**Background**

People who have lost the three middle fingers but kept the thumb and little finger can pinch and steady things, but can't carry a bag or hold a bottle. We make prostheses and supply them through fitting clinics. We want a powered three-finger partial-hand prosthesis for them. It is a premium product: function and fit come before cost. No two limbs are alike. On our reference wearer the remaining palm ends 43 mm short of the knuckle line.

**Goals**

- Carry 2 kg in a hook grip, without drawing on the battery while holding.
- Press with 10 N at each finger's pad.
- Close an empty hand in 1.5 s.
- Let the wearer control the fingers with the muscles that remain.
- Last a day on a charge: 12 hours and 700 grips.
- Survive knocks. With the power dead, the wearer must be able to pull a finger open with at most 50 N at its pad.
- Leave the wrist at least 35° of bend each way, and take 8 Nm at the ends of that travel.

**Constraints**

- 120 units a year.
- 700 g at most, complete.
- Fingers at most 100 mm long from the knuckle and 20 mm wide.
- Anything on the forearm goes under a jacket sleeve: at most 45 mm above the skin.
- 7.4 V nominal supply, as our test equipment uses; charging through USB-C, safe on the skin to IEC 60601-1.
- Housing of the main electronics to IP55; the fingers must bear splashes.
- Put on and taken off with the other hand alone. What lies against the skin over large areas comes out for washing without tools.
- Thumb and little finger stay free.
- Clinics must be able to change cells and fingers with hand tools.

## Design

**What the fingers have to do**

Two kilograms over three fingers is 6.5 N on each pad. The open finger is the worst case, because there the lever is longest. I put the pad 70 mm from the knuckle and 28 mm beyond the middle joint. If one drive bends both joints, and the middle one turns 1.22 times as fast at that point, the drive feels a lever of 70 + 1.22 × 28 = 104 mm. The payload then asks 0.69 Nm with the finger's own weight, and 10 N asks 1.04 Nm.

**Where the drive can go**

A 10 mm gearmotor with its last gear stage is about 47 mm long. The palm offers 43 mm ahead of the stump, less liner and socket, so motors in the palm with tendons don't fit. The drive goes into the first finger segment. Motor and gearing side by side would need bores of 10 and 9 mm plus walls, more than the 20 mm allowed, so they lie in line. The middle joint sits 42 mm from the knuckle, just ahead of the motor. A second motor would fill the whole outer segment, which is also 47 mm long, so the middle joint is coupled.

**Holding without current, and letting go**

A gear train that can be driven backward would need current to hold. At 1344:1 the payload leaves 0.5 mNm at the motor, 14% of its 3.8 mNm stall torque. That keeps current in all three motors for as long as the wearer holds on, which the brief rules out. So I end the train with a single-start worm. Its lead angle is 4.9°, and it locks by itself at a flank friction above roughly 0.08.

The planetary gearhead gives 64:1 and the worm 21:1. With 73% and 39% efficiency, and 0.05 Nm lost to drag, the knuckle gets 0.0038 × 64 × 0.73 × 21 × 0.39 − 0.05 = 1.4 Nm, or 13 N at the open pad. If friction in the worm is 0.15 instead of 0.1, its efficiency falls to 30% and 10 N is still left. The motor's 18,000 rpm, slowed a little by the drag, turns the knuckle at 78°/s, so 90° takes 1.2 s.

The worm is hardened, polished 420 stainless. It runs on a phosphor bronze sector with only seven teeth, since the knuckle never turns further. A 4 × 9 × 4 mm thrust ball bearing takes the grip's thrust, and the worm slides on the motor's flatted shaft, so no thrust reaches the gearhead.

A locked worm also means that a knock breaks something and a dead finger stays shut. A release key could be lost, and wouldn't help against knocks. Instead the sector sits free on the knuckle shaft, and a sprung pawl in the finger's base holds it by a notch. I set the pawl to slip at 2.4 Nm: 23 N on an open pad, and about 46 N in a closed fist, where the lever shrinks to 52 mm. The teeth then carry 2.4 Nm / 6.3 mm = 380 N, and the thrust bearing is good for 640 N. Eleven small disc springs load the pawl. An angle sensor at the end of the knuckle shaft reports a slip.

Two crossed links of spring steel, 1.2 × 2.4 mm, bend the middle joint by 101° for 90° at the knuckle. Crossed, they pull when the finger grips, so a slender strip is enough: 460 N at the slip load in a closed fist gives 96 MPa at the pair's eyes.

**Hand, wrist and forearm**

The stump fills the hand, and the muscles and tendons that give the signals lie at the wrist and forearm. So cells, controller and sensors go into a forearm cuff. Its panel stands about 39 mm above the skin. Cells 8 mm thick under the boards would make that 47 mm, so they lie on each side of the boards.

A single wrist hinge has to sit on the wearer's own axis. If it is 5 mm off, the shell drags 2 × 5 × sin 20° = 3.4 mm over the skin in 40° of bend. I use a link on each side with two pivots 46 mm apart, which lets the hand find its own place. The travels add up to 40° each way. Printed lugs in arc grooves end them. Each link is 4 mm thick and at least 15 mm deep, so half of 8 Nm gives 4 Nm / 150 mm³ = 27 MPa.

The harness has to cross this moving gap. It makes a slack loop in the cuff and passes through a flat silicone bellows, whose twelve ribs unfold from 36 to 73 mm; the wrist asks for 59.

The three finger bases hang on one 2.5 mm stainless frame, folded twice by 5°. Two long screws at each finger tie palm plate, base and frame into inserts in the hand shell. At the slip load each insert is pulled with 23 × 92 / 6.1 / 2 = 173 N.

Optical sensors, eight sites on four small boards, sit in a rubber band under the wrist. It hangs on the cuff, so it stays on the same skin as the hand bends. Two muscle electrodes sit in the cuff.

**Making 120, each different**

Shells, inner shells and links follow the limb, so tooling for them would serve one unit. They are sintered in PA12: outer shells 3.5 mm, inner shells 2.2 mm. The finger covers, pads and cores are sintered too. The silicone liners, 5 mm thick, are pressed in moulds printed for each wearer. They button over rims on the inner shells and pull out for washing.

What doesn't change from wearer to wearer gets simple lasting moulds: keypad, bellows, band, boots and fingertips. The finger's metal parts number 360 to 1,440 a year each, so they are milled, turned or laser-cut. The motor carrier is 6061 aluminium, with the worm's seats all bored from the tail in one set-up so that they share an axis.

I buy the gearmotors, bearings, springs, cells, electrodes, angle sensors, display and screws.

**Assembly and service**

Each finger is built complete, then screwed to the frame, which also loads its pawl springs. Frame and junction board go into the hand shell. The cuff gets its panel from above and its boards and cells from below, and is closed by its inner shell. Harness and fingers are plugged in while the hand is open; then socket, liner, palm plate and ties close it. Links and straps come last. To change a finger, the clinic goes back through liner, socket and palm plate, and takes out the frame with its fingers. The cells are on stretch-release tape behind the inner cuff.

**Check against the brief**

- 2 kg hook grip: strength met by calculation. It asks 0.69 Nm, and the pawl slips at 2.4. Holding without current isn't shown: I assume a friction of 0.1, and the worm needs 0.08. That the worm never creeps when well greased is to be tested; if it does, it needs a flatter lead or a brake. Closing on the full load is above the drive's 0.47 Nm rating (a third of its stall torque), so it suits short strokes only.
- 10 N at the pad: met by calculation at a worm friction of 0.1, with 13 N at stall with the finger open. It asks 1.04 Nm of a drive rated for 0.47, so only in short bursts; the worm then holds the grip. At a friction of 0.15, a pack below 7.2 V gives less than 10 N, so the worm's efficiency must be measured and, if it is that low, the gear ratio raised.
- Closing in 1.5 s: met, 1.2 s empty.
- Control by the remaining muscles: to be tested on wearers.
- A day's charge: to be tested. Standby at 30 mA takes 360 of 800 mAh in 12 hours. The rest allows 0.9 A on average during 1,400 strokes, one to close and one to open for each grip; the three motors draw 3 A only at stall. If the electronics take the full 0.1 A of their 3.3 V supply, even a lossless regulator leaves only 0.57 A, so both currents must be measured.
- Knocks, and freeing by hand under 50 N: to be tested. A closed finger asks 46 N at its pad, which leaves little to spare. The window is narrow: I estimate that the pawl starts to lift at 1.5 to 1.8 Nm, not far above the motor's stall. If a finger falls outside it, the springs or the notch's flanks must change.
- Wrist 35° each way: to be tested on wearers. The stops allow 40°, but only if the bend is shared between both pivots, and the wearer's own wrist decides that. Where it falls short, the stop grooves must be lengthened.
- 8 Nm at the stops: 27 MPa in the arms, and an estimated 37 at their inside curves, where the nylon bears about 48. This assumes that both links share the load. One alone would see 53 MPa and break, so their stops must be fitted to touch together. The hand's lugs take 4 Nm / 10 mm = 400 N each; they and their grooves' walls are still to be worked out. To be tested.
- 700 g: my tally is about 630 g without the isolating converter; to be weighed.
- Finger size: met, 89 mm long and 16.6 mm wide.
- Height above the forearm: 39 mm without the isolating converter; whether the cuff stays under 45 mm with it is still to be checked.
- 7.4 V and USB-C: met, with two cells in series. Safe charging on the skin: not met. The socket isn't isolated from the electrodes, so safety rests on a charger to IEC 60601-1, yet any phone charger fits, and a faulty one could shock the wearer; plugging it in also holds motors and sensors off. Before any prosthesis goes to a wearer, an isolating converter with two means of patient protection at mains voltage must part the socket from all other circuits, and its insulation must be tested. The socket must move too: that protection takes 8 mm of creepage, and the first key's switch is centred 5 mm from the socket's shell. The converter's size and heat are to be worked out, and it may make the cuff higher. The model doesn't have the converter yet and still has the socket in its old place.
- IP55: to be tested. Gasket, foam seal, O-ring and potting shut the cuff, but some walls are only about 1 mm. The back of a bent knuckle is open under its boot, so how the fingers bear splashes is to be tested too; if water gets in, the boot must close that gap.
- One-handed fitting: sensor band and palm strap unbutton from studs, and the forearm strap is hook-and-loop. To be tried by wearers.
- Washing: both liners unbutton without tools; to be tried by wearers.
- Thumb and little finger free: the hand shell is cut out for both; to be tried by wearers.
- Service with hand tools: met, though a finger change means opening the hand and cutting the potting off the finger's plug; that potting isn't in the model yet.
- Cost: not costed.

design.py (build123d, millimetres) builds the pieces and their assembly, and ends with product, the parts list, where each made piece names the folder of its shop programs. Its other words: bodies: what moves as one, the first standing still; joins: how the copies of a body hold; joints: a tree, each at 0 in the pose drawn; holds_by: the pair that keeps a setting, or hand, or load; stops: copies that meet at the end of a range; loops: pins that close a linkage; couples: gears, screws, belts and cables; cables: drawn only; order: each copy with the way it comes from, and how far; show: about six seconds of the product at work; stands: false if it is held, hung or bolted down; bends: pressed aside as the other moves; in_place: wound, tied or threaded where it sits; yearly: how many are made in a year; spec: the ratings, loads, sizes and flows of such a product; drives: what moves each axis; tools: tool points with their payload. Part 1 of 4:

FILE: design.py
"""Powered three-finger partial-hand prosthesis: forearm cuff, two wrist links, hand shell and three worm-driven fingers.

X runs to the fingertips, Y toward the thumb, Z out of the back of the hand.
"""
import math
from bisect import bisect
from functools import cache

from build123d import *


def place(x, y, z, roll=0, pitch=0, yaw=0):
    return Pos(x, y, z) * Rot(0, 0, yaw) * Rot(0, pitch, 0) * Rot(roll, 0, 0)


def polar(radius, angle, centre=(0, 0)):
    return centre[0] + radius * math.cos(math.radians(angle)), centre[1] + radius * math.sin(math.radians(angle))


# ---------------------------------------------------------------- finger: origin over the knuckle axis
KNUCKLE, MIDDLE = (0, -2.5), (42, -0.3)  # joint axes (x, z)
KNUCKLE_RANGE, KNUCKLE_STOP = 90, 92
BASE_PIN = polar(4.8, 40, KNUCKLE)       # crossed four-bar: the middle joint turns 101 degrees for 90
CHEEK_PIN = polar(4.4, -45, MIDDLE)
LINK_LENGTH = math.dist(BASE_PIN, CHEEK_PIN)
LINK_T, LINK_W, LINK_EYE, LINK_Y = 1.2, 2.4, 4, 4.1                 # the pair buckles at 800 N, or 48 N on the fingertip's back
PIN_D, PIN_LENGTH, KNUCKLE_D, MIDDLE_D = 2, 3.3, 3, 2.5
PRESS, BUSH_PRESS, PLAY, PIN_PLAY = 0.02, 0.02, 0.03, 0.02          # on diameters: ground pins, turned bushes, running fits, pins in reamed eyes
BUSH_PLAY = PLAY + BUSH_PRESS            # comes off each journal, as a bush's bore closes by up to its press: 0.034 is left at the knuckle
FORK_IN, FORK_OUT = 5.4, 7.4             # cheeks of the base and of the outer segment
KNUCKLE_BUSH, MIDDLE_BUSH, WORM_BUSH = (4, KNUCKLE_D, 2), (3.5, MIDDLE_D, 3), (5.5, 4, 2)   # outside, bore, length

# Worm stage: a hardened and polished worm on a throated bronze sector, packed with waterproof grease
# The flanks meet along a line: 700 MPa on one alone at a 10 N grip. The detent lets go before a tooth carries 400 N (230 MPa at its root).
MODULE, TEETH, PRESSURE_ANGLE, BACKLASH = 0.6, 21, 20, 0.04
WORM_D, WORM_Z = 7, 7.5
CENTRES = WORM_Z - KNUCKLE[1]
LEAD_ANGLE = math.degrees(math.asin(MODULE / WORM_D))               # 4.9 degrees: with its journals it locks itself at a friction over 0.07
LEAD = math.pi * MODULE / math.cos(math.radians(LEAD_ANGLE))
WORM_TIP, WORM_ROOT, TIP_ROOM = WORM_D + 2 * MODULE, WORM_D - 2.5 * MODULE, 0.25 * MODULE
WORM_ENDS, WORM_THREAD, JOURNAL_D = (-7.2, 10.5), (-4.2, 4.7), WORM_BUSH[1]
WORM_KEY_FROM, WORM_RELIEF_D = 5, 2
THRUST_BEARING, THRUST_WASHER = (9, JOURNAL_D, 4), 1.2              # F4-9M, 640 N at rest: it takes the grip's thrust
SECTOR_PITCH_R, SECTOR_R, SECTOR_W, THROAT_R = TEETH * LEAD / math.tau, 7.25, 4, WORM_ROOT / 2 + TIP_ROOM
SECTOR_GAPS = [90 + (1 - k) * 360 / TEETH for k in range(8)]        # seven teeth serve the knuckle's range; the rest of the rim is a smooth land
LAND_R, NOTCH_R = 5.6, 0.55

# Overload detent: a sprung pawl holds the sector by a notch in its land
# It stands still at the motor's stall, and lets go at 2.4 N m, or 23 N on the pad, either way. So a knock folds the finger, and a dead finger is pulled open by hand.
# The angle sensor tells the controller of a slip; the motor then runs the finger against its stop until the notch has caught again.
PAWL_PIN, PAWL_DOWEL, PAWL_W, PAWL_EYE_R = (-10.2, KNUCKLE[1]), (3, 14), 3.5, 2.5
NOSE_ANGLE, NOSE_DEPTH, NOSE_TIP, NOSE_FLANKS, NOSE_R = 220, 0.5, 1, (18, 50), 0.2
PAWL_BOTTOM, PAWL_CHIN, PAWL_REAR = -6.9, -8.3, -22.1
DISC_SPRING, SPRING_COUNT, SPRING_FITTED = (8, 3.2, 0.4, 0.6), 11, 5.65   # outside, bore, thickness, free height; the stack is 6.6 long when free, and gives 104 N as fitted, 180 N lifted
SPRING_X, SPRING_POCKET, DETENT_DRAG = -20.2, 8.2, 0.05             # N m that the pawl's push costs in the knuckle's bearings

CHAMBER_END = WORM_THREAD[1] + THRUST_BEARING[2]
MOTOR_D, MOTOR_X, GEARHEAD_LENGTH, MOTOR_LENGTH = 10, CHAMBER_END + WORM_BUSH[2], 12, 15
MOTOR_END, TAG_ROOM = MOTOR_X + GEARHEAD_LENGTH + MOTOR_LENGTH, (7.4, 1.5)
MOTOR_SHAFT_D, MOTOR_SHAFT_FLAT, MOTOR_SHAFT_LENGTH = 2, 0.8, 5.5
GEARHEAD_RATIO, GEARHEAD_EFFICIENCY, MOTOR_RPM, MOTOR_STALL = 64, 0.73, 18000, 0.0038        # N m at 7.4 V
WORM_EFFICIENCY = 0.39                                              # mesh and journals at a friction of 0.1; 0.30 at 0.15
PEAK_TORQUE = MOTOR_STALL * GEARHEAD_RATIO * GEARHEAD_EFFICIENCY * TEETH * WORM_EFFICIENCY - DETENT_DRAG   # 1.4 N m: 13 N at the finger's pad
KNUCKLE_SPEED = MOTOR_RPM * 6 / GEARHEAD_RATIO / TEETH * PEAK_TORQUE / (PEAK_TORQUE + DETENT_DRAG)           # 78 degrees a second

CARRIER_HALF, BEAM_HALF, CARRIER_ROUND = 5.7, 4, 5                  # motor carrier
CARRIER_TAIL, CARRIER_FRONT, CARRIER_TOP, CARRIER_EYE_R = -9, MOTOR_X + GEARHEAD_LENGTH, 13.2, 3
BEAM_BOTTOM, BEAM_TOP, TAIL_BEVEL = -3, 2.4, 0.4
HEEL, HEEL_BOTTOM, BELLY = 1, -8.2, (2.2, 6)                        # the heel's face lies so far behind the knuckle axis
RELIEF_R, RELIEF_Z, MILL_R = 7, 3.2, 1.6
PILOT_BORE, PILOT_END = 9.4, -4
CAP_THREAD, CAP_PITCH, CAP_STEPS, CAP_NOSE, CAP_HOLES = 10, 0.5, (2.2, 4), 5.5, (1.2, 3.4, 1.2)   # ends of thread and pilot; spanner holes
CAP_LENGTH, CAP_TAP, CAP_FLOOR, CAP_SUMP = WORM_THREAD[0] - CARRIER_TAIL - 0.02, CAP_STEPS[0] + 1.5 * CAP_PITCH, 1, 0.6   # the sump is the reamer's run-out, and holds grease
SLOT_W, SLOT_STEPS = 4.1, ((-7.1, 6.6, 3.7), (-7.1, 8.4, 2.4))      # sector's slot: from x, to x, ceiling
COVER_SCREW_X, PAD_SCREW_X, COVER_SCREW_Z, PAD_SCREW_Z = 12.6, 20.5, -4.7, -4.6

BASE_REAR, BASE_WALL, BASE_BOTTOM, BASE_TOP = -26.3, -7.8, -7.2, 1.8   # finger base
BASE_EYE_R, BASE_LUG_R, BASE_WEB = 3.6, 2, -4.1
TEETH_SLOT, PAWL_GROOVE = (-8.3, 4.6), (-24.2, PAWL_W + 0.2, PAWL_PIN[1] + PAWL_EYE_R + 0.3)   # from x, width, ceiling
SPRING_SEAT = BASE_TOP - SPRING_FITTED
BASE_SCREW, BASE_DOWEL, TIE_SCREWS, DOWEL = (-24, -5.2), (-24, 5.2), ((-15.7, -4.9), (-15.7, 4.9)), (2.5, 8)
TIE_INSERT, TIE_LENGTH = (3.5, 2.5, 6), 20                          # heat-set inserts are drawn at the size of their holes; the knurl is 0.5 larger
TIE_BLOCK = (-21.8, 8.4)                                            # the shell's seat for each finger: rear end, half width; 20 N on a fingertip pulls 180 N on each insert
ANGLE_SENSOR, MAGNET = (7.5, 2.2), (2.5, 1)

CHEEK_SCREWS, CHEEK_SCREW, SMALL_PILOT = ((49, 1.2), (56.3, 0)), (1.6, 3, 6), 1.25     # thread, head, length
CHEEK_OUTLINE = ((*MIDDLE, 2.9), (43, 1.9, 3), (*CHEEK_PIN, 2), (*CHEEK_SCREWS[1], 2.3))
CHEEK_STEP = ((49.2, -2), (55.5, -2.35), (55.5, -7), (50.6, -7))
# rows: x, half width, underside, widest line, back, fullness above and below
# The cover's back stays a little high over the gearhead, for a wall that can be sintered
COVER_ROWS = ((6.3, 8.3, -4.9, 3.5, 14.7, 2.6, 3.2), (14, 8, -4.8, 3.2, 14.5, 2.6, 3.4), (27, 7.2, -4.7, 3, 14.2, 2.7, 4.2), (35, 7.6, -4.8, 3.2, 13.8, 2.6, 4.2), (45, 8, -5, 3.5, 13.6, 2.6, 4))
OUTER_ROWS = ((39.7, 5.5, -3.8, 3, 10.7, 2.4, 3), (42, 6.4, -3.9, 3, 11.9, 2.4, 3), (47, 7.4, -4, 2.8, 12.4, 2.3, 3), (58, 7.6, -4.4, 2.4, 11.6, 2.3, 2.6), (70, 8, -5.4, 1.6, 9.8, 2.3, 2.3), (80, 7.8, -6.2, 0.4, 7.4, 2.2, 2.2), (89, 7.2, -6.6, -0.6, 5.4, 2.1, 2.1))
TIP_NOSE, TIP_WALL, GROOVE = 9, 1.8, (0.7, 0.45)
TIP_STRETCH, TIP_BEAD, TIP_BEAD_X = 0.15, 0.6, (62, 64.5)           # the tip is tight on its stub, and a bead sits in the stub's neck
COVER_FRONT = ((44.2, 16), (43.4, 11.5), (40.2, 6.5), (38.4, 1.5), (35.6, -0.8), (29, -6))
LINK_LANE = ((0, -1.4), (13.5, -2.6), (24, -3.1), (24, -7), (46, -7))   # floor under the links' swing
LEAD_LANE, LEAD_LANE_Y = ((0, -2.4), (11, -2.4), (16, 2.2), (25, 2.2), (25, 3.9), (0, 3.9)), 6.4   # in the cover's wall, for the motor's leads
LEAD_NOTCH = ((0, 7.8), (-2.7, -0.9))                               # where they enter
PAD_SEAM, COLLAR_X, COVER_WALL_X = ((16, -7), (16, -3.6), (13.5, -1.6), (13.5, 0), (15, 1.4), (29, 1.4), (31, 2.6), (46, 2.6)), 8, MOTOR_END + 0.2
PAD_LIP_X, PAD_LIP = (31.5, 36), ((4.4, 1), (5.1, 1), (5.4, 1.5), (5.4, 2.8), (6, 2.8), (6, 4.4), (5.4, 4.4), (4.4, 3))   # backs the free end of each wall of the pad: y, z
CHIN, CHIN_HALF, WIPER_Z = ((4.3, -5.6), (7.6, -5.6), (9.6, -4.6), (9.6, BEAM_BOTTOM), (7.6, BEAM_BOTTOM), (5.7, -3.7)), 3.9, -4.6   # shuts the sector's slot toward the palm
ROOT_SEAM, COVER_DIMPLE = ((8.6, 7.5), (13.4, 1.2)), (1.6, (36.1, 0.9))
COVER_NOTCH = ((33.5, 9), (33.5, 5.5), (36, 3), (46, 3), (46, 9))
TIP_SEAM = ((55.5, 15), (55.5, 10.3), (60.2, 3.5), (60.4, -1.5), (56.5, -8))
TREAD = ((59, 0), (59, 1.5), (61.5, 3.3), (72.5, 3.3), (76, 1.3), (76, 0))
TREAD_LINE = ((57.2, 2), (61, 5.6), (73, 5.9), (77.5, 3.2), (81.5, 3.2))
MOUTH_X, MOUTH_HALF, MOUTH_TOP, MOUTH_CHAMFER, MOUTH_RAKE = 4, 9.2, 16.4, 42, 10
BOOT_STEPS, BOOT_FOOT = ((0.6, 2, 0.8), (2, 4.2, 0), (4.2, 5.4, -0.35)), 4.4   # flange and two ribs: from x, to x, against the mouth

# ---------------------------------------------------------------- finger frame
KNUCKLES = place(112, -1, 16.3, 4, 4.5)
FRAME_T, FRAME_REAR, FRAME_FRONT, PALM_REAR = 2.5, -28, -9.5, -34.5
FRAME_BEND_Y, FRAME_BEND, FRAME_BEND_R, FRAME_HALF = 12.5, 5, 2.5, 33.3
STAGGER = ((-6.5, -25, -2.5), (0, 0, 0), (-1, 24.5, 1))             # ring, middle, index finger: x, y, fan
TIE_HEAD_Z = BASE_BOTTOM - FRAME_T
# underside, rear edge on the ring and the index side, holes at each finger
FRAME_PLATE = BASE_TOP, (FRAME_REAR + STAGGER[0][0] + 0.3, FRAME_REAR + STAGGER[2][0] + 0.3), (*[(p, 2.9) for p in (BASE_SCREW, *TIE_SCREWS)], (BASE_DOWEL, DOWEL[0] + 0.1))
PALM_PLATE = TIE_HEAD_Z, (PALM_REAR, PALM_REAR), [(p, 2.9) for p in TIE_SCREWS]


def facet(side):
    """The frame's wing on that side, folded toward the palm."""
    hinge = Pos(0, side * FRAME_BEND_Y, BASE_TOP - FRAME_BEND_R)
    return hinge * Rot(-side * FRAME_BEND, 0, 0) * hinge.inverse()


SEATS = [facet(side) * place(x, y, 0, yaw=fan) for side, (x, y, fan) in zip((-1, 0, 1), STAGGER)]
FINGERS = [KNUCKLES * seat for seat in SEATS]

# ---------------------------------------------------------------- shells, fitted to the wearer's limb
WALL, INNER_WALL, LINER_T, NEST = 3.5, 2.2, 5, 0.5
INNER_OUT = WALL + NEST                                             # depths under the outer form
INNER_IN = INNER_OUT + INNER_WALL
LINER_IN = INNER_IN + LINER_T
INNER_SHORT, LINER_LONG, CUFF_TONGUE = 4, 3.5, 1.8                  # at the edges, against the outer shell
SEAL_BAND, SEAL_T, SEAL_LAND, SEAL_SEAT = (0.1, 3.1), 1.5, WALL - 0.3, WALL + 0.7   # foam tape inside the cuff's edge, squeezed by a third
# rows: x, little-finger side, thumb side, widest line, back, fullness, lean
CUFF_ROWS = ((-150, -33, 47, 42, 66, 2.3, 0.08), (-85, -32, 47, 42, 63, 2.3, 0.08), (-42, -31, 49.5, 42, 64, 2.7, 0.12), (10, -30, 49.5, 42, 65, 2.9, 0.13))
HAND_ROWS = ((-10, -38, 43, 34, 56, 2.8, 0.03), (20, -42, 45, 32, 56, 2.7, 0.03), (48, -42, 47, 26, 50.5, 2.6, 0.07), (74, -41, 55, 21, 44, 2.8, 0.13), (100, -39.5, 39, 18, 37, 3, 0.08), (124, -38.5, 37.5, 16, 31.5, 3.2, 0.07))
CUFF_EDGE = ((-124, 100), (-124, 71), (-100.5, 55.5), (-93.5, 48), (-88.8, 38), (-74, 35.5), (-55, 37), (-44, 43), (-31, 43), (-23, 39.5), (-6, 60), (-6, 100))
CUFF_PLAN = ((10, -45), (-94, -45), (-96, -25), (-111, -19), (-120, -2), (-114, 18), (-98, 26), (-95, 65), (10, 65))
LINER_LOBE, LINER_SEAM = (15, (-92, 46.6)), (-12.5, 0.7, 0.5)       # where the liner stands out behind the cuff; its seam at the front: y, width, depth
HAND_EDGE = ((11, 90), (11, 66), (6, 54), (0, 46), (-2, 33), (6, 26), (26, 25), (82, 9), (94, 10.5), (135, 6), (135, 90))
LITTLE_FINGER_CUT = ((24, 25), (42, 31.5), (58, 29), (70, 21.5), (83, 8))   # side view
LITTLE_FINGER_RIM = ((22, 26), (42, 23), (56, 21.5), (68, 20), (81, 11))    # the liner's edge there
THUMB_CUT = ((69, 62), (72, 47), (79, 37), (90, 34.5), (101, 39))           # top view
SOCKET_NOTCH = ((-20, -17), (16, -14), (16, 17), (-20, 20))                 # top view: room for the sleeve and the cuff as the hand bends back
LINER_NOTCH = ((-20, -27), (-1, -21), (5.5, -11), (5.5, 33), (-1, 43), (-20, 50))   # the hand's liner likewise
LINER_FRONT = ((2.5, -60), (2.5, -17), (-1.2, -6), (-1.2, 17), (-4.6, 27), (-8, 42), (-8, 80), (30, 80), (30, -60))   # top view: the cuff's liner gives way, so that the wrist reaches its stops
FLAT_SCREW, SHELL_SCREW, NUT, NUT_BOSS = (8, 1.2), 8, (5.5, 2.4), 9.4       # head; length; M3 nut in a hexagon pocket, under 3 of liner
SEAT_Z, SEAT_FOOT, CLAMP_Z = 0.3, -1.8, -INNER_OUT + 0.1
NUT_Z = SEAT_Z - SHELL_SCREW
BOSS_RIM = NUT_BOSS + 1, NUT_Z - 0.3, NUT_Z + 0.5                         # the liners button over these rims, and come out for washing
FLARE_TOP, FLARE_H, FLARE_ROOM = 6.4, 1.3, 8.8                            # on the thumb's side the inner cuff falls away steeply, and a cone covers the corners of each nut's pocket
STRAP_RING, STRAP_RING_SEAT, STRAP_RING_BOSS = (3, 1.5), (6.5, 1.2), 8     # webbing can't seal the strap's screw, so an O-ring between the shells does, squeezed by a fifth
CUFF_SCREWS = ((-84, 153), (-61.5, 155), (-30, 146), (-18.5, 125), (-13.5, 74), (-80, 44), (-37, 44), (-18, 44))   # x, angle round the arm
HAND_SCREWS = ((15.5, 131), (33, 53), (33, 34))
# layouts: first x, last x, step, spine y, spine z, x and depth of the line that the sections fan from, points in a section
CUFF_FINE, CUFF_COARSE = (-104, -6, 2.2, 6, 24, -55, 85, 60), (-128, 8, 8, 8, 25, 0, 1e6, 28)
HAND_FINE, HAND_COARSE = (-5, 124, 3, 1, 0, 0, 1e6, 60), (-8, 96, 6.5, 2, 1, 0, 1e6, 28)
PILOT_D, SHORT_SCREW, LONG_SCREW, STUMP_END = 1.7, 5.5, 7, 76
STRAP_SLOT, ELECTRODE_LEAD, CELL_GUARD = (-57, 47.6, 31), (-7, -3.4), ((-84, -42), (9, 10.2), (57, 66))
LEAD_WAY, LEAD_WAY_W, LEAD_HOLE_Y = ((-35.5, 20), (-35.5, 34), (-28.3, 44), (-28.3, 70)), 4.2, 11       # for the band's leads, side view
BAND_LEAD, BAND_LEAD_PITCH, LEAD_CROSSING = 0.8, 0.95, ((13.8, 57.8), (10.6, 60.6))                       # where they pass the inner cuff's wall (y, z)
HARNESS_WAY, HARNESS_WAY_W = ((33, 2.5), (41, 2.5), (68, -9.2), (84, -9.2)), 12                           # over the socket, top view

PANEL = place(-74.7, -4, 82.5, 11)
BEZEL, BEZEL_RIM, BEZEL_H, PANEL_T, GASKET_T = (-33, 31.5, 14.5), 4.2, 1.5, 1.6, 1   # rear, front, half width
PANEL_SCREW_X, USB_X, BUTTONS_X, BUTTON, WINDOW_X, WINDOW = 24.8, -19.2, (-12.6, -5.9, 0.8), (4.4, 8.6), 13.2, 13.6
PANEL_SEAT, PANEL_OPENING = -PANEL_T - 0.7 * GASKET_T, (44.6, 19.5)
PANEL_LEDGE, PANEL_SPACER, PANEL_SCREW = 1, 3, (1.6, 3, 5)          # the panel lies on a ledge and two spacers, 0.5 over the display's glass; its screws' holes are blind
USB_SHELL, USB_MOUTH, USB_TONGUE = (3.16, 8.94), (2.56, 8.34), (0.7, 6.7)   # USB Type-C receptacle
WINDOW_T, APERTURE = 1, (8.6, 11.4)
DISPLAY_X, DISPLAY_GLASS, DISPLAY_BOARD, DISPLAY_HEADER = 13.7, (11.6, 14.5, 1.4), (15, 16, 1.2), (2.5, 10.2, 2.5)
HEADER_X = (DISPLAY_HEADER[0] - DISPLAY_BOARD[0]) / 2
KEYPAD, KEY_FIELD, KEYPAD_T, KEY_WEB = ((-22.1, 5.9), 7.4), ((-16.1, 4.6), 6), 1.5, 0.8   # mat and its free field: x from and to, half width
SWITCH_H, KEY_GAP = 2, 0.4                                          # C&K KMR2, 1.9 high on its solder: a key closes it in 0.65
USB_COLLAR, USB_SQUEEZE = (1.15, 1.2), 0.2                          # wall, length under the mat
CELL, CELLS = (50, 20, 8), (place(-62, -18.8, 62.3, 49), place(-62, 20.5, 65.4, 0, -2.5))
SLEEVE = place(2.5, 0.2, 66.2, 5, -1, 3)
SLEEVE_W, SLEEVE_H, SLEEVE_WALL, RIB_PITCH, RIB_FLANK = 24.5, 8.4, 0.7, 3, 0.7
# Twelve ribs over 36 mm unfold to 73; the wrist's stops ask for 59 at most and 27 at least
SLEEVE_START, RIBS, NARROW_RIBS, NARROW_W = -16.5, 9, 3, 17
SLEEVE_STEP, SLEEVE_END = SLEEVE_START + RIBS * RIB_PITCH, SLEEVE_START + (RIBS + NARROW_RIBS) * RIB_PITCH
CUFF_NECK, CUFF_BEAD, HAND_NECK, HAND_HEAD = (21.4, 5.4, 2.5), (22.6, 6.8, 1.2), (13, 4, 2), (NARROW_W, 7, 1.5)   # its ends: width, height, length
HAND_CLAMP, NECK_SQUEEZE = (SLEEVE_END + 0.1, SLEEVE_END + HAND_NECK[2] - 0.1), 0.3
POTTING = (11.6, 2.4, 2)                                            # a cup in the sleeve's head, filled round the harness: width, height, depth
HARNESS_CORE, HARNESS_CORES, HARNESS_GRIP, GRIP_X, GRIP_PAD = 0.8, 12, 0.55, -35, (3, 11.6, 2)   # the gap that grips the harness at each end
# The dome stands a little toward the little finger, for a rim round the sleeve that can be sintered
DOME, RIDGES = place(10, 2.7, 58.5, 7), ((3, 9.6, -4), (0, 10.4, 0), (-1.6, 10.3, 4))   # over each finger's base: y, z, yaw

# ---------------------------------------------------------------- wrist
CUFF_PIVOT, SHELL_PIVOT = (-39.5, 50.5), (4.5, 35.5)               # (x, z)
CUFF_RANGE, SHELL_RANGE = (-20, 5), (-20, 35)
LINK_FACES, WRIST_T, PIVOT_GAP = (-32.5, 51.5), 4, 0.7              # inner faces of the two links
PIVOT_PLAY, PIVOT_POST, PIVOT_INSERT = 0.3, (9, 3), (5, 4, 5)       # each link turns on a post of the shell; its screw only keeps it on
NEAR_BOSS, WRIST_PAD_T = 4.4, 3                                     # the hand's pivot boss on the little finger's side, and the liner over it
NEAR_ROOT, ROOT_SWELL = ((1.5, 44.5, 3), (7.5, 47, 3)), 1           # where that boss hangs on the shell it is so much thicker
WRIST_PAD_BACK = LINK_FACES[0] + PIVOT_GAP + NEAR_BOSS + 0.1
WRIST_PAD = ((-10, 19.8), (12.8, 19.8), (12.8, 44), (-4, 44), (-10, 37))   # the liner's flap there, side view
WRIST_WAIST = ((13, 0), (24, 3.2), (38, 7.5))                       # the limb widens from the wrist to the ball of the hand: x, and how much
PIVOT_HEAD, PIVOT_SHOULDER, PIVOT_THREAD = (7.6, 2.2), (5, PIVOT_GAP + WRIST_T + PIVOT_PLAY - PIVOT_POST[1]), (4, 5.1)
PIVOT_SOCKET, PIVOT_CROWN, PIVOT_DOME_R = (2, 1.6), 1.3, 3.6
CUFF_LUG, SHELL_LUG, LUG_W, LUG_RUN, LUG_H, LUG_WALL = (15, -80), (10, -120), 5, 3, 3.6, 2.6
# The links in side view. Each arm runs smoothly into its front eye and the lobe under the lug
NEAR_LINK = ((-60, 69.5), (-42, 73.5), (-33.5, 66), (-31, 56), (-33, 45), (-24, 41), (-6, 43), (8, 42.5), (3, 23.5), (-10, 27.5), (-24, 25), (-42, 29.5), (-48, 39), (-47.5, 51), (-51, 61))
FAR_LINK = ((-46.5, 56.8), (-34, 57.2), (-24, 50), (9, 41), (3, 22.5), (-18, 32.5), (-25, 29), (-45, 29), (-46.5, 42))
LINK_KNEE, LINK_LEAN, LINK_END_R = 60, 14, 7.2                      # the near link's tail leans over the cuff
LINK_SEAM, TAIL_FACET = (1.1, 1.7, 0.4), place(-51, -34.4, 68.2, -52, -12.5)   # seam: from and to inside the edge, depth
# The band's feet on the inner cuff stand 2 and more behind the liner's face. The near one is level, so that the band's tail passes under the link on every hole.
# Near and far: place of the holes (y, z), slope, the foot's run from and to, the band's tail
BAND_SLOPE = 42
FEET = (((-26.9, 23), 0, (-3.4, 3.4), 4.5), ((45.6, 26.1), BAND_SLOPE, (-3.2, 2.7), 4.2))
FOOT_X, FOOT_T, FOOT_SCREWS, BAND_INSERT = (-45, -26), 5, (-41.7, -29.3), (4, 3, 3)
EAR_PADS = (24.6, 30)                                                                  # how far down the liner covers each ear
HOOP_Z, HOOP_IN = 27.6, INNER_IN + 1.4                                                 # a rib across the inner cuff runs on into the two ears that carry the feet
BAND_X, BAND_T, BAND_KNEE, BAND_BENDS = (-47, -24), 4, 4, (5, 12, 12)                  # the knee lies so far from the stud
BAND_SEAT, LEAD_GROOVE = 2.6, (4.4, 3.1)
SENSOR_BOARD, SENSOR_SITES, SENSOR_POCKET, SENSOR_RUNS = (18, 8, 0.8), (-4.6, 4.6), 2.2, ((1, 17.6), (2, 7), (3, 5), (3, 15.5))
WEBBING_T, PALM_T, PAD_D, PAD_SHIFT, PAD_RING = 2, 4, 24.5, (2.4, 2.2), (16.5, 0.45, 0.3)   # ring: diameter, width, depth
STUD_NECK, STUD_HEAD_H, STUD_FLANGE = 3.5, 2.4, (8, 0.8)            # button studs: band and palm strap open with one hand
BAND_STUD_HEAD, PALM_STUD_HEAD, STUD_HOLE, BAND_HOLES, PALM_HOLES = 6, 7, 3.7, (2.2, 10.2), (0, 15)   # the band's tighter holes, from its knee; the strap's, from the first
KEYHOLE, KEYHOLE_SLIT = PALM_STUD_HEAD + PALM_T, 0.8                # the slit runs with the pull, behind the hole, so that the load draws the stud away from it

# ---------------------------------------------------------------- boards: x from and to, y from and to, thickness, corner radius
SENSOR_OUTLINE, BOARD_HOLE = (*[(-size / 2, size / 2) for size in SENSOR_BOARD[:2]], SENSOR_BOARD[2], 2), 2.4
PANEL_BOARD, PANEL_BOARD_Z, PANEL_BOARD_HOLES = ((-27.5, 27.5), (-9.7, 9.7), 1, 2), -8.2, ((-24.8, 6.4), (24.8, -6.4))
MAIN_BOARD, MAIN_BOARD_Z, MAIN_BOARD_HOLES = ((-29, 33.5), (-7, 15), 1, 2), -14.2, ((-20, 12.4), (30.5, 0))
JUNCTION = KNUCKLES * place(-34, 3.6, 15.5, 180)                      # hangs behind the finger bases, its plugs toward the palm
JUNCTION_BOARD, JUNCTION_HOLES = ((0, 10.7), (-26.5, 19.4), 1, 1), ((8, -2.5), (8, -21.5))
HARNESS_PLUG, SENSOR_PLUG, ELECTRODE_PLUGS, CELL_PLUGS = (23.5, 1.4), (16, 1.4), ((10, -2.5), (10, 5)), ((-22.5, -2.3), (-22.5, 5.7))      # under the main board
PANEL_PLUGS, JUNCTION_PLUG, FINGER_PLUGS = ((-23, 2.7), (1.5, 0)), (4.4, 11), ((2.7, -2.5), (2.7, -12), (2.7, -21.5))
BOARD_TOP = PANEL_BOARD_Z + PANEL_BOARD[2]


# ================================================================ shaping helpers
def steps(start, end, step):
    count = max(round(abs(end - start) / step), 1)
    return [start + (end - start) * k / count for k in range(count + 1)]


def curve(rows):
    """The sizes at any x, on smooth curves through rows (x, size, size, ...)."""
    rates = [[(v - u) / (b[0] - a[0]) for u, v in zip(a, b)] for a, b in zip(rows, rows[1:])]
    slopes = [rates[0], *([2 * p * q / (p + q) if p * q > 0 else 0 for p, q in zip(a, b)] for a, b in zip(rates, rates[1:])), rates[-1]]
    xs = [r[0] for r in rows]

    def at(x):
        k = min(max(bisect(xs, x) - 1, 0), len(rows) - 2)
        h = xs[k + 1] - xs[k]
        t = min(max((x - xs[k]) / h, 0), 1)
        a, b, c, d = (1 + 2 * t) * (1 - t) ** 2, t * (1 - t) ** 2 * h, t * t * (3 - 2 * t), t * t * (t - 1) * h
        return [a * u + b * p + c * v + d * q for u, v, p, q in zip(rows[k], rows[k + 1], slopes[k], slopes[k + 1])][1:]
    return at


@cache
def limb(rows, wall=0, nose=0):
    """A finger segment lofted through its rows, wall under the outer form, closed by a dome over nose."""
    sizes, end, wires = curve(rows), rows[-1][0], []
    stations = [(x, 1) for x in steps(rows[0][0] - wall, end - nose, 2.2)]
    stations += [(end - nose + polar(nose - wall, t)[1], polar(1, t)[0]) for t in steps(14, 85, 12) if nose]
    for x, size in stations:
        half, bottom, mid, top, above, below = sizes(x)
        points = []
        for angle in range(-90, 270, 15):
            c, s = polar(1, angle)
            n, high = (above, top - mid) if s > 0 else (below, mid - bottom)
            r = size * (abs(c) ** n + abs(s) ** n) ** (-1 / n)
            points.append(Vector(x, (half - wall) * r * c, mid + (high - wall) * r * s))
        wires.append(Wire([Edge.make_spline(points, periodic=True, parameters=list(range(25)))]))
    return Solid.make_loft(wires)


# A sculpted form is a function that gives a point's distance from its surface; forms melt into each other with a fillet.
def arch(rows):
    """The back of a limb: a full arch over straight sides."""
    sizes = curve(rows)

    def distance(x, y, z):
        y0, y1, mid, top, n, lean = sizes(x)
        a, b, s = (y1 - y0) / 2, top - mid, y - (y0 + y1) / 2
        u, v = abs(s) / a + 1e-9, max(z - mid - lean * s, 0) / b
        r = (u ** n + v ** n) ** (1 / n)
        return (r - 1) / math.hypot((u / r) ** (n - 1) / a, (v / r) ** (n - 1) / b)
    return distance


def pebble(at, size, radius, corners=None):
    """A block with all edges rounded; corners: its rear and front radius in plan."""
    plane = Plane(at)
    (ox, oy, oz), axes = tuple(plane.origin), [tuple(a) for a in (plane.x_dir, plane.y_dir, plane.z_dir)]
    beyond = lambda p, q: math.hypot(max(p, 0), max(q, 0)) + min(max(p, q), 0)

    def distance(x, y, z):
        u, v, w = [(x - ox) * a + (y - oy) * b + (z - oz) * c for a, b, c in axes]
        corner = corners[u > 0] if corners else radius
        plan = beyond(abs(u) - size[0] / 2 + corner, abs(v) - size[1] / 2 + corner) - corner
        return beyond(plan + radius, abs(w) - size[2] / 2 + radius) - radius
    return distance


def melt(a, b, reach):
    return min(a, b) - max(reach - abs(a - b), 0) ** 3 / (6 * reach ** 2)


def blend(first, *others):
    def distance(x, y, z):
        d = first(x, y, z)
        for other, reach in others:
            d = melt(d, other(x, y, z), reach)
        return d
    return distance


def reach_out(form, start, way, depth=0):
    """The point where a ray from inside lies depth under the form's surface."""
    (x, y, z), (a, b, c), low, high = start, way, 0, 100
    for _ in range(17):
        t = (low + high) / 2
        low, high = (t, high) if form(x + a * t, y + b * t, z + c * t) < -depth else (low, t)
    return Vector(x + a * low, y + b * low, z + c * low)


def normal(form, p, square=False):
    """The way out of a form at a point; square: at right angles to X."""
    slope = [form(*(p + d)) - form(*(p - d)) for d in (Vector(0.5, 0, 0), Vector(0, 0.5, 0), Vector(0, 0, 0.5))]
    return Vector(0 if square else slope[0], *slope[1:]).normalized()


@cache
def skin(form, depth, layout, true=False):
    """The solid under a form, through arched sections; deeper skins run a little further at the ends and below. true: the depth is laid off along the normal."""
    first, last, step, y, z, fan_x, fan_height, rays = layout
    z, wires = z - depth / 4, []
    for x in steps(first - depth / 8, last + depth / 8, step):
        up = Vector(x - fan_x, 0, fan_height).normalized()
        points = [reach_out(form, (x, y, z), (up.X * s, c, up.Z * s), 0 if true else depth) for c, s in (polar(1, 180 * k / rays) for k in range(rays + 1))]
        if true:
            points = [p - normal(form, p, True) * depth for p in points]
        wires.append(Wire([Edge.make_spline(points, parameters=list(range(rays + 1))), Edge.make_line(points[-1], points[0])]))
    return Solid.make_loft(wires)


def spot(form, layout, x, angle, square=False):
    """A seat on the form at x and an angle round the limb, its z pointing out."""
    p = reach_out(form, (x, *layout[3:5]), (0, *polar(1, angle)))
    out = normal(form, p, square)
    return Plane(p, x_dir=Vector(1, 0, 0) - out * out.X, z_dir=out).location


def rod(d, z0, z1, at=Location()):
    return Solid.make_cylinder(d / 2, z1 - z0, Plane(at * Pos(0, 0, z0)))


def block(xs, ys, zs, at=Location()):
    return Solid.make_box(xs[1] - xs[0], ys[1] - ys[0], zs[1] - zs[0], Plane(at * Pos(xs[0], ys[0], zs[0])))


def across(x, z, y=0):
    """A place whose z axis points along +Y."""
    return Pos(x, y, z) * Rot(-90, 0, 0)


def outward(point, side, y):
    """A place at (x, z) on a side face, y from the middle, its z pointing away from the middle."""
    return across(*point, side * y) * Rot(90 - side * 90, 0, 0)


def along(x, z=WORM_Z):
    """A place whose z axis points along +X."""
    return Pos(x, 0, z) * Rot(0, 90, 0)


def outline(points, radius=0, grow=0):
    """A face in XY through points, its corners rounded as far as their sides allow."""
    if not radius:
        return Face(Wire.make_polygon(points))
    corners, edges, ends = [Vector(*p) for p in points], [], []
    turn = math.copysign(1, sum(a.cross(b).Z for a, b in zip(corners, corners[1:] + corners[:1])))
    sides = [(b - a).normalized() for a, b in zip(corners, corners[1:] + corners[:1])]
    outward = [Vector(s.Y, -s.X) * turn for s in sides]
    corners = [p + (m + n) * (grow / (1 + m.dot(n))) for p, m, n in zip(corners, outward[-1:] + outward, outward)]
    for a, p, b in zip(corners[-1:] + corners, corners, corners[1:] + corners[:1]):
        u, v = (a - p).normalized(), (b - p).normalized()
        back = min(radius / math.tan(math.radians(u.get_angle(v)) / 2), 0.47 * (a - p).length, 0.47 * (b - p).length)
        edges.append(Edge.make_tangent_arc(p + u * back, -u, p + v * back))
        ends.append((p + u * back, p + v * back))
    lines = [Edge.make_line(a[1], b[0]) for a, b in zip(ends, ends[1:] + ends[:1])]
    return Face(Wire([e for pair in zip(edges, lines) for e in pair]))


def hull(circles, grow=0):
    """A face in XY wrapped round circles (x, y, radius)."""
    outer = [max(circles, key=lambda c: c[0] * u + c[1] * v + c[2]) for u, v in (polar(1, -a) for a in range(360))]
    circles, touch = [(c[0], c[1], c[2] + grow) for c, before in zip(outer, outer[-1:] + outer) if c != before], []
    for (x0, y0, r0), (x1, y1, r1) in zip(circles, circles[1:] + circles[:1]):
        angle = math.degrees(math.atan2(y1 - y0, x1 - x0) + math.acos((r0 - r1) / math.hypot(x1 - x0, y1 - y0)))
        touch.append((polar(r0, angle, (x0, y0)), polar(r1, angle, (x1, y1))))
    edges = []
    for (a, b), (c, _) in zip(touch, touch[1:] + touch[:1]):
        edges += [Edge.make_line(a, b), Edge.make_tangent_arc(b, Vector(*b) - Vector(*a), c)]
    return Face(Wire(edges))


def oblong(width, height, radius=None):
    with BuildSketch() as sketch:
        if radius:
            RectangleRounded(width, height, radius)
        else:
            SlotOverall(max(width, height), min(width, height), rotation=90 * (height > width))
    return sketch.sketch.faces()[0]


def hexagon(across_flats):
    return outline([polar(across_flats / math.sqrt(3), 30 + 60 * k) for k in range(6)])


def disc(d, centre):
    return Pos(*centre) * Face(Wire.make_circle(d / 2))


def side_prism(face, y0=-80, y1=80):
    """A side view (x, z) drawn out across the hand."""
    return Solid.extrude((Plane.XZ.offset(-y0) * face).faces()[0], (0, y1 - y0, 0))


def plan_prism(face, z0=-20, z1=110):
    return Solid.extrude((Pos(0, 0, z0) * face).faces()[0], (0, 0, z1 - z0))


def stroke(points, width):
    """A line of that width through points, as a face."""
    with BuildSketch() as sketch:
        for a, b in zip(points, points[1:]):
            with Locations(Location(((a[0] + b[0]) / 2, (a[1] + b[1]) / 2), math.degrees(math.atan2(b[1] - a[1], b[0] - a[0])))):
                SlotCenterToCenter(math.dist(a, b), width)
    return sketch.sketch.faces()[0]


def cut(*shapes):
    add(list(shapes), mode=Mode.SUBTRACT)


def turned(profile):
    """A piece turned about Z from its half section (radius, z)."""
    with BuildPart() as part:
        with BuildSketch(Plane.XZ):
            add(outline(profile))
        revolve(axis=Axis.Z)
    return part.part


def bush_profile(outside, bore, length, edge=0.15):
    r, b = (outside + BUSH_PRESS) / 2, bore / 2
    return [(b, 0), (r - edge, 0), (r, edge), (r, length - edge), (r - edge, length), (b, length)]


def pin_profile(*lands, edge=0.2):
    """Half section of a pin from z = 0, through lands (diameter, end), chamfered at both ends."""
    points, z = [(0, 0), (lands[0][0] / 2 - edge, 0)], edge
    for d, end in lands:
        points += [(d / 2, z), (d / 2, end)]
        z = end
    return [*points[:-1], (d / 2, z - edge), (d / 2 - edge, z), (0, z)]


# ================================================================ finger drive
def base_side():
    with BuildSketch() as sketch:
        add(outline(((BASE_REAR, BASE_BOTTOM), (1, BASE_BOTTOM), (3, BASE_TOP), (BASE_REAR, BASE_TOP)), 0.6))
        add(hull(((*KNUCKLE, BASE_EYE_R), (*BASE_PIN, BASE_LUG_R), (0.5, BASE_BOTTOM + 2.5, 2.5))))
        fillet([v for v in sketch.vertices() if abs(v.Y - BASE_TOP) < 0.01 and 0 < v.X < 2], 2.1)
    return sketch.sketch.faces()[0]


def base_slot(start, width, corner=MILL_R):
    """A slot in plan that is open toward the finger."""
    return Pos(start + 20, 0) * oblong(40, width, corner)


def make_finger_base():
    """A fork for the knuckle shaft, with the detent in its foot. The carrier's tail stops on its top, and the carrier's heel under its web."""
    with BuildPart() as part:
        add(side_prism(base_side(), -FORK_OUT, FORK_OUT))
        cut(plan_prism(base_slot(BASE_WEB, 2 * FORK_IN), -10, 10), plan_prism(base_slot(BASE_WALL, 2 * FORK_IN), -10, KNUCKLE[1] + HEEL))
        cut(plan_prism(base_slot(*TEETH_SLOT), -10, 10), plan_prism(base_slot(*PAWL_GROOVE[:2]), -10, PAWL_GROOVE[2]))
        cut(rod(SPRING_POCKET, SPRING_SEAT - 0.3, 6, Pos(SPRING_X, 0)))
        cut(rod(KNUCKLE_BUSH[0], -9, 9, across(*KNUCKLE)), rod(PIN_D, -9, 9, across(*BASE_PIN)), rod(PAWL_DOWEL[0], -9, 9, across(*PAWL_PIN)))
        cut(rod(2.5, -9, 6, Pos(*BASE_SCREW)), rod(DOWEL[0], -9, 6, Pos(*BASE_DOWEL)), *[rod(2.9, -9, 6, Pos(*p)) for p in TIE_SCREWS])
    return part.part


def carrier_side():
    lean = KNUCKLE_STOP - 90
    neck, root = polar(CARRIER_EYE_R, 170, KNUCKLE), polar(CARRIER_EYE_R, 270 + lean - math.degrees(math.asin(HEEL / CARRIER_EYE_R)), KNUCKLE)
    heel = root[0] + (root[1] - HEEL_BOTTOM) * math.tan(math.radians(lean)), HEEL_BOTTOM
    throat = neck[0] + (BASE_TOP - neck[1]) * math.tan(math.radians(10)), BASE_TOP
    hollows = (throat, (CARRIER_FRONT, BEAM_TOP), (BELLY[1], BEAM_BOTTOM), root)
    with BuildSketch() as sketch:
        with BuildLine():
            Polyline(neck, throat, (CARRIER_TAIL, BASE_TOP), (CARRIER_TAIL, CARRIER_TOP - TAIL_BEVEL), (CARRIER_TAIL + TAIL_BEVEL, CARRIER_TOP), (CARRIER_FRONT, CARRIER_TOP), hollows[1], (MIDDLE[0], BEAM_TOP))
            TangentArc((MIDDLE[0], BEAM_TOP), (MIDDLE[0], BEAM_BOTTOM), tangent=(1, 0))
            Polyline((MIDDLE[0], BEAM_BOTTOM), hollows[2], (BELLY[0], HEEL_BOTTOM), heel, root)
            ThreePointArc(root, polar(CARRIER_EYE_R, 210, KNUCKLE), neck)
        make_face()
        fillet([v for v in sketch.vertices() if any(math.dist((v.X, v.Y), p) < 0.01 for p in hollows)], MILL_R)
    return sketch.sketch.faces()[0]


def carrier_relief():
    """Where the carrier's sides are set back for the links and the base's fork."""
    with BuildSketch() as sketch:
        with Locations((-15, RELIEF_Z)):
            Rectangle(70, 15, align=(Align.MIN, Align.MAX))
        with Locations(KNUCKLE):
            Circle(RELIEF_R)
    return sketch.sketch.faces()[0]


def sector_slot(x0, x1):
    return Pos((x0 + x1) / 2, 0) * oblong(x1 - x0, SLOT_W, 1.3)


def make_motor_carrier():
    """The first segment's bone: worm chamber and gearhead seat on one axis, and a beam out to the middle joint."""
    with BuildPart() as part:
        add(side_prism(carrier_side(), -CARRIER_HALF, CARRIER_HALF))
        add(Solid.extrude(Plane.YZ.offset(-10) * Pos(0, CARRIER_TOP - 15) * oblong(2 * CARRIER_HALF, 30, CARRIER_ROUND), (60, 0, 0)), mode=Mode.INTERSECT)
        cut(side_prism(carrier_relief(), BEAM_HALF, 9), side_prism(carrier_relief(), -9, -BEAM_HALF))
        cut(rod(MOTOR_D, MOTOR_X, 30, along(0)), rod(WORM_BUSH[0], 0, 12, along(0)), rod(THRUST_BEARING[0], -10, CHAMBER_END, along(0)))
        cut(rod(PILOT_BORE, -10, PILOT_END, along(0)), rod(CAP_THREAD, -1, CAP_TAP, along(CARRIER_TAIL)))
        cut(*[plan_prism(sector_slot(x0, x1), -10, ceiling) for x0, x1, ceiling in SLOT_STEPS])
        cut(rod(KNUCKLE_D, -9, 9, across(*KNUCKLE)), rod(MIDDLE_BUSH[0], -9, 9, across(*MIDDLE)))
        cut(*[rod(2, -5, 4, Pos(x, 0)) for x in (COVER_SCREW_X, PAD_SCREW_X)])
    return part.part


def keyed_bore(play):
    """The gearhead shaft's section: round, with one flat."""
    with BuildSketch() as sketch:
        Circle(MOTOR_SHAFT_D / 2 - play)
        with Locations((MOTOR_SHAFT_FLAT - play, 0)):
            Rectangle(2, 4, align=(Align.MIN, Align.CENTER), mode=Mode.SUBTRACT)
    return sketch.sketch.faces()[0]


def worm_profile():
    (rear, front), (start, end), bore = WORM_ENDS, WORM_THREAD, WORM_RELIEF_D / 2
    tail, neck = (JOURNAL_D - PLAY) / 2, (JOURNAL_D - BUSH_PLAY) / 2
    return [(0, WORM_KEY_FROM), (bore, WORM_KEY_FROM), (bore, rear), (tail - 0.2, rear), (tail, rear + 0.2), (tail, start), (WORM_TIP / 2 - 0.7, start), (WORM_TIP / 2, start + 0.7),
            (WORM_TIP / 2, end - 0.7), (WORM_TIP / 2 - 0.7, end), (neck, end), (neck, front - 0.2), (neck - 0.2, front), (0, front)]


def worm_gap(radius):
    """Width of the worm's groove at a radius."""
    return LEAD / 2 + 2 * (radius - WORM_D / 2) * math.tan(math.radians(PRESSURE_ANGLE))


def make_worm():
    """Single start, right-handed. It slides on the gearhead's flatted shaft, so that no thrust reaches the motor."""
    radii = (WORM_ROOT / 2, WORM_TIP / 2 + 0.1)
    section = Face(Wire.make_polygon([(r, 0, s * worm_gap(r) / 2) for r, s in zip((*radii, *radii[::-1]), (-1, -1, 1, 1))]))
    groove = Solid.sweep(section, Wire([Edge.make_helix(LEAD, LEAD, WORM_D / 2)]), is_frenet=True)
    with BuildPart() as part:
        add(turned(worm_profile()).rotate(Axis.Z, 90))
        for turn in range(-3, 3):
            cut(groove.moved(Pos(0, 0, turn * LEAD)))
        cut(plan_prism(keyed_bore(0), 0, 12))
    return part.part


def sector_flank(z, side):
    """A flank of the tooth gap that faces +X, in the plane z, from the root outward: what the worm's thread leaves standing as it rolls by."""
    thread = lambda height: side * (LEAD - worm_gap(math.hypot(z, CENTRES - height)) + BACKLASH) / 2 + LEAD * math.atan2(z, CENTRES - height) / math.tau
    root, lowest = [CENTRES - math.sqrt(r ** 2 - z ** 2) for r in (WORM_TIP / 2 + TIP_ROOM, WORM_TIP / 2)]
    points = []
    for k in range(7):
        height = lowest + (SECTOR_R - 0.1 - lowest) * k / 6
        touch = (SECTOR_PITCH_R - height) * 0.02 / (thread(height + 0.01) - thread(height - 0.01))
        points.append((math.hypot(touch, height), math.degrees(math.atan2(touch, height) + (thread(height) - touch) / SECTOR_PITCH_R)))
    return [Vector(*polar(*p), z) for p in ((root, points[0][1]), *points)]


def sector_gap():
    sections = []
    for z in steps(-SECTOR_W / 2 - 0.1, SECTOR_W / 2 + 0.1, 0.7):
        (foot, *rise), (heel, *fall) = sector_flank(z, -1), sector_flank(z, 1)
        sections.append(Wire([Edge.make_spline(rise), Edge.make_line(rise[-1], fall[-1]), Edge.make_spline(fall[::-1]), *Wire.make_polygon([fall[0], heel, foot, rise[0]], close=False).edges()]))
    return Solid.make_loft(sections)


def nose_flank(side, rise, centre=(0, 0)):
    """A point on a flank of the pawl's nose and of its notch, so far from the nose's tip; the steep flank takes the grip."""
    aside = NOSE_TIP / 2 + rise * math.tan(math.radians(NOSE_FLANKS[side > 0]))
    return polar(side * aside, NOSE_ANGLE + 90, polar(LAND_R - NOSE_DEPTH + rise, NOSE_ANGLE, centre))


def sector_side():
    """The land with its notch, and the rim for the teeth."""
    apex = nose_flank(1, -NOSE_TIP / sum(math.tan(math.radians(a)) for a in NOSE_FLANKS))
    first, last = SECTOR_GAPS[0], SECTOR_GAPS[-1]
    with BuildSketch() as sketch:
        with BuildLine():
            CenterArc((0, 0), SECTOR_R, last, first - last)
            Polyline(polar(SECTOR_R, first), (0, 0), polar(SECTOR_R, last))
        make_face()
        Circle(LAND_R)
        Polygon(apex, nose_flank(-1, 1), nose_flank(1, 1), align=None, mode=Mode.SUBTRACT)
        fillet([v for v in sketch.vertices() if any(math.dist((v.X, v.Y), p) < 0.01 for p in (apex, polar(LAND_R, first), polar(LAND_R, last)))], NOTCH_R)
    return sketch.sketch.faces()[0]

def make_worm_sector():
    """Its throat and its teeth wrap round the worm. It sits free on the knuckle shaft, and only the pawl holds it still."""
    gap = sector_gap()
    with BuildPart() as part:
        extrude(sector_side(), SECTOR_W / 2, both=True)
        Torus(CENTRES, THROAT_R, mode=Mode.SUBTRACT)
        cut(*[gap.rotate(Axis.Z, angle) for angle in SECTOR_GAPS], rod(KNUCKLE_D, -3, 3))
    return part.part


def pawl_side():
    """Its tail lies under the springs; between eye and nose it leaves room for the teeth of a sector that has slipped."""
    (x, z), tip = PAWL_PIN, [nose_flank(side, 0, KNUCKLE) for side in (-1, 1)]
    throat, back = ((x + PAWL_EYE_R, z - 2.2), nose_flank(-1, 1.6, KNUCKLE)), (SPRING_X + SPRING_POCKET / 2 + 0.6, SPRING_SEAT)
    with BuildSketch() as sketch:
        with BuildLine():
            CenterArc(PAWL_PIN, PAWL_EYE_R, 0, 135)
            Polyline(polar(PAWL_EYE_R, 135, PAWL_PIN), back, (PAWL_REAR, SPRING_SEAT), (PAWL_REAR, PAWL_BOTTOM), (x + 0.9, PAWL_BOTTOM), (x + 2.3, PAWL_CHIN),
                     (tip[1][0], PAWL_CHIN), *tip[::-1], *throat[::-1], (x + PAWL_EYE_R, z))
        make_face()
        for corners, radius in ((tip, NOSE_R), ((*throat, back, (x + 0.9, PAWL_BOTTOM)), 1.1)):
            fillet([v for v in sketch.vertices() if any(math.dist((v.X, v.Y), p) < 0.01 for p in corners)], radius)
    return sketch.sketch.faces()[0]


def make_pawl():
    with BuildPart() as part:
        add(side_prism(pawl_side(), -PAWL_W / 2, PAWL_W / 2))
        cut(rod(PAWL_DOWEL[0] + PLAY, -3, 3, across(*PAWL_PIN)))
    return part.part


def end_cap_profile():
    (thread_end, pilot_end), r, pilot, bore = CAP_STEPS, CAP_THREAD / 2, (PILOT_BORE - PLAY) / 2, JOURNAL_D / 2
    return [(0, 0), (r - 0.35, 0), (r, 0.35), (r, thread_end - r + pilot), (pilot, thread_end), (pilot, pilot_end - 0.15), (pilot - 0.15, pilot_end), (CAP_NOSE / 2, pilot_end), (CAP_NOSE / 2, CAP_LENGTH),
            (bore, CAP_LENGTH), (bore, CAP_FLOOR + CAP_SUMP), (bore - 0.1, CAP_FLOOR + CAP_SUMP), (bore - 0.1, CAP_FLOOR), (0, CAP_FLOOR)]


def make_end_cap():
    """The worm's rear bearing, blind, so that it shuts the chamber and the worm's bore; it is screwed in until the worm has 0.02 of end play, and locked."""
    with BuildPart() as part:
        add(turned(end_cap_profile()))
        d, radius, depth = CAP_HOLES
        cut(*[rod(d, -2, depth, Pos(0, side * radius)) for side in (-1, 1)])
    return part.part


# The knuckle shaft is tight in one cheek of the carrier, and turns the angle sensor's magnet.
KNUCKLE_SHAFT = pin_profile((KNUCKLE_D - BUSH_PLAY, FORK_OUT - BEAM_HALF), (KNUCKLE_D + PRESS, FORK_OUT - SLOT_W / 2), (KNUCKLE_D - PLAY, FORK_OUT + BEAM_HALF), (KNUCKLE_D - BUSH_PLAY, 2 * FORK_OUT))
MIDDLE_SHAFT = pin_profile((PIN_D - PIN_PLAY / 2, FORK_OUT - FORK_IN + 0.03), (MIDDLE_D - BUSH_PLAY, FORK_OUT + FORK_IN - 0.03), (PIN_D - PIN_PLAY / 2, 2 * FORK_OUT))
LINK_PIN = pin_profile((PIN_D + PRESS, FORK_OUT - FORK_IN), (PIN_D - PIN_PLAY, PIN_LENGTH), edge=0.15)


def make_worm_bush():
    return turned(bush_profile(*WORM_BUSH))


def make_knuckle_bush():
    return turned(bush_profile(*KNUCKLE_BUSH))


def make_middle_bush():
    return turned(bush_profile(*MIDDLE_BUSH))


def make_knuckle_shaft():
    return turned(KNUCKLE_SHAFT)


def make_middle_shaft():
    return turned(MIDDLE_SHAFT)


def make_link_pin():
    return turned(LINK_PIN)


def make_coupling_link():
    with BuildPart() as part:
        with BuildSketch() as sketch:
            Rectangle(LINK_LENGTH, LINK_W, align=(Align.MIN, Align.CENTER))
            with Locations((0, 0), (LINK_LENGTH, 0)):
                Circle(LINK_EYE / 2)
            fillet([v for v in sketch.vertices() if abs(abs(v.Y) - LINK_W / 2) < 0.01], 0.5)
            with Locations((0, 0), (LINK_LENGTH, 0)):
                Circle(PIN_D / 2, mode=Mode.SUBTRACT)
        extrude(amount=LINK_T)
    return part.part


# ================================================================ finger outside
def cheek_outline():
    return (hull(CHEEK_OUTLINE) - outline(CHEEK_STEP, 0.6)).faces()[0]


def cheek(hand):
    """Hinge cheek and lever of the outer segment; its face with the countersinks is at z = 0."""
    thread, head, _ = CHEEK_SCREW
    with BuildPart() as part:
        with BuildSketch():
            add(cheek_outline())
            with Locations(MIDDLE, CHEEK_PIN):
                Circle(PIN_D / 2, mode=Mode.SUBTRACT)
        extrude(amount=FORK_IN - FORK_OUT)
        with Locations(*CHEEK_SCREWS):
            CounterSinkHole(thread / 2 + 0.1, head / 2 + 0.1, counter_sink_angle=90)
        if hand < 0:
            mirror(about=Plane.XZ, mode=Mode.REPLACE)
    return part.part


def make_cheek_right():
    return cheek(1)


def make_cheek_left():
    return cheek(-1)


def countersunk(x, z):
    """Room for an M2 countersunk screw that goes up from z."""
    return turned([(0, -2), (2.35, -2), (2.35, 0), (1.1, 1.25), (1.1, 4), (0, 4)]).moved(Pos(x, 0, z))


def tag_cup(wall):
    """The room for the motor's tags, which is potted, or the cup round it."""
    return rod(TAG_ROOM[0] + 2 * wall, MOTOR_END - 1, MOTOR_END + TAG_ROOM[1] + wall, along(0))


@cache
def first_segment():
    """Cover and pad as one, hollowed to slide over the carrier and the links."""
    gap, y = 0.2, LINK_Y + LINK_T + 0.3
    housing = Plane.YZ * Pos(0, (CARRIER_TOP + gap + RELIEF_Z - 10) / 2) * oblong(2 * (CARRIER_HALF + gap), CARRIER_TOP + gap - RELIEF_Z + 10, CARRIER_ROUND + gap)
    lane = outline((*LINK_LANE, (46, 3.1), (COVER_WALL_X, 3.1), (COVER_WALL_X, 6), (0, 6)))
    with BuildPart() as part:
        add(limb(COVER_ROWS))
        cut(side_prism(outline((*COVER_FRONT, (50, -6), (50, 16)), 2)), limb(OUTER_ROWS, -0.35).moved(Pos(-0.6, 0, 0)))
        add(tag_cup(0.8))
        cut(Solid.extrude(housing, (CARRIER_FRONT + gap, 0, 0)) - block((-1, 30), (-9, 9), (-9, RELIEF_Z - gap)), rod(MOTOR_D + 3 * gap, 0, COVER_WALL_X, along(0)), tag_cup(0))
        cut(side_prism(lane, BEAM_HALF - gap, y), side_prism(lane, -y, gap - BEAM_HALF), block((0, COVER_WALL_X), (-y, y), (0, 6)))
        cut(block((0, 46), (-BEAM_HALF - gap, BEAM_HALF + gap), (BEAM_BOTTOM, BEAM_TOP + gap)), block((0, SECTOR_R + 0.3), (-BEAM_HALF - gap, BEAM_HALF + gap), (-9, 0)))
        cut(side_prism(outline(LEAD_LANE), -LEAD_LANE_Y, -5), block(LEAD_NOTCH[0], (-10, -5), LEAD_NOTCH[1]), block((MOTOR_END - 1, MOTOR_END + 1.3), (-4.6, -2.2), (2, 6.5)))
    return part.part


def make_finger_cover():
    """Its chin lies against the carrier's belly and wipes the sector's land, so that the teeth are never open toward the palm."""
    teeth = rod(2 * SECTOR_R + 0.6, -SLOT_W / 2 - 0.2, SLOT_W / 2 + 0.2, across(*KNUCKLE)) & block((0, 9), (-9, 9), (WIPER_Z, 0))
    with BuildPart() as part:
        add(first_segment())
        cut(side_prism(outline((*PAD_SEAM, (46, -7)), 0.4)), countersunk(COVER_SCREW_X, COVER_SCREW_Z))
        marks = [plan_prism(outline([(x, side * y) for x, y in COVER_NOTCH]), 4.5, 20) for side in (-1, 1)]
        marks.append(block((COLLAR_X, COLLAR_X + GROOVE[0]), (-10, 10), (-7, 20)))
        marks.append(side_prism(stroke(ROOT_SEAM, GROOVE[0]), -10, 10) - block((0, COLLAR_X + GROOVE[0] + 0.3), (-11, 11), (-7, 20)))
        cut(*[mark - limb(COVER_ROWS, GROOVE[1]) for mark in marks])
        add(side_prism(outline(CHIN), -CHIN_HALF, CHIN_HALF).cut(teeth, rod(2 * LAND_R + 0.4, -SLOT_W / 2 - 0.2, SLOT_W / 2 + 0.2, across(*KNUCKLE))))
        add([Solid.extrude(Plane.YZ.offset(PAD_LIP_X[0]) * outline([(side * y, z) for y, z in PAD_LIP]), (PAD_LIP_X[1] - PAD_LIP_X[0], 0, 0)) for side in (-1, 1)])
    return part.part


def make_finger_pad():
    with BuildPart() as part:
        add(first_segment())
        add(side_prism(outline((*PAD_SEAM, (46, -7)), 0.4, -0.2)), mode=Mode.INTERSECT)
        cut(countersunk(PAD_SCREW_X, PAD_SCREW_Z), *[rod(COVER_DIMPLE[0], 7, 9, outward(COVER_DIMPLE[1], side, 0)) for side in (-1, 1)])
    return part.part


def tip_zone():
    return side_prism(outline((*TIP_SEAM, (95, -8), (95, 15))))


def tip_bead(play=0):
    return block((TIP_BEAD_X[0] - play, TIP_BEAD_X[1] + play), (-10, 10), (-10, 15)) - limb(OUTER_ROWS, TIP_WALL + TIP_BEAD, TIP_NOSE)
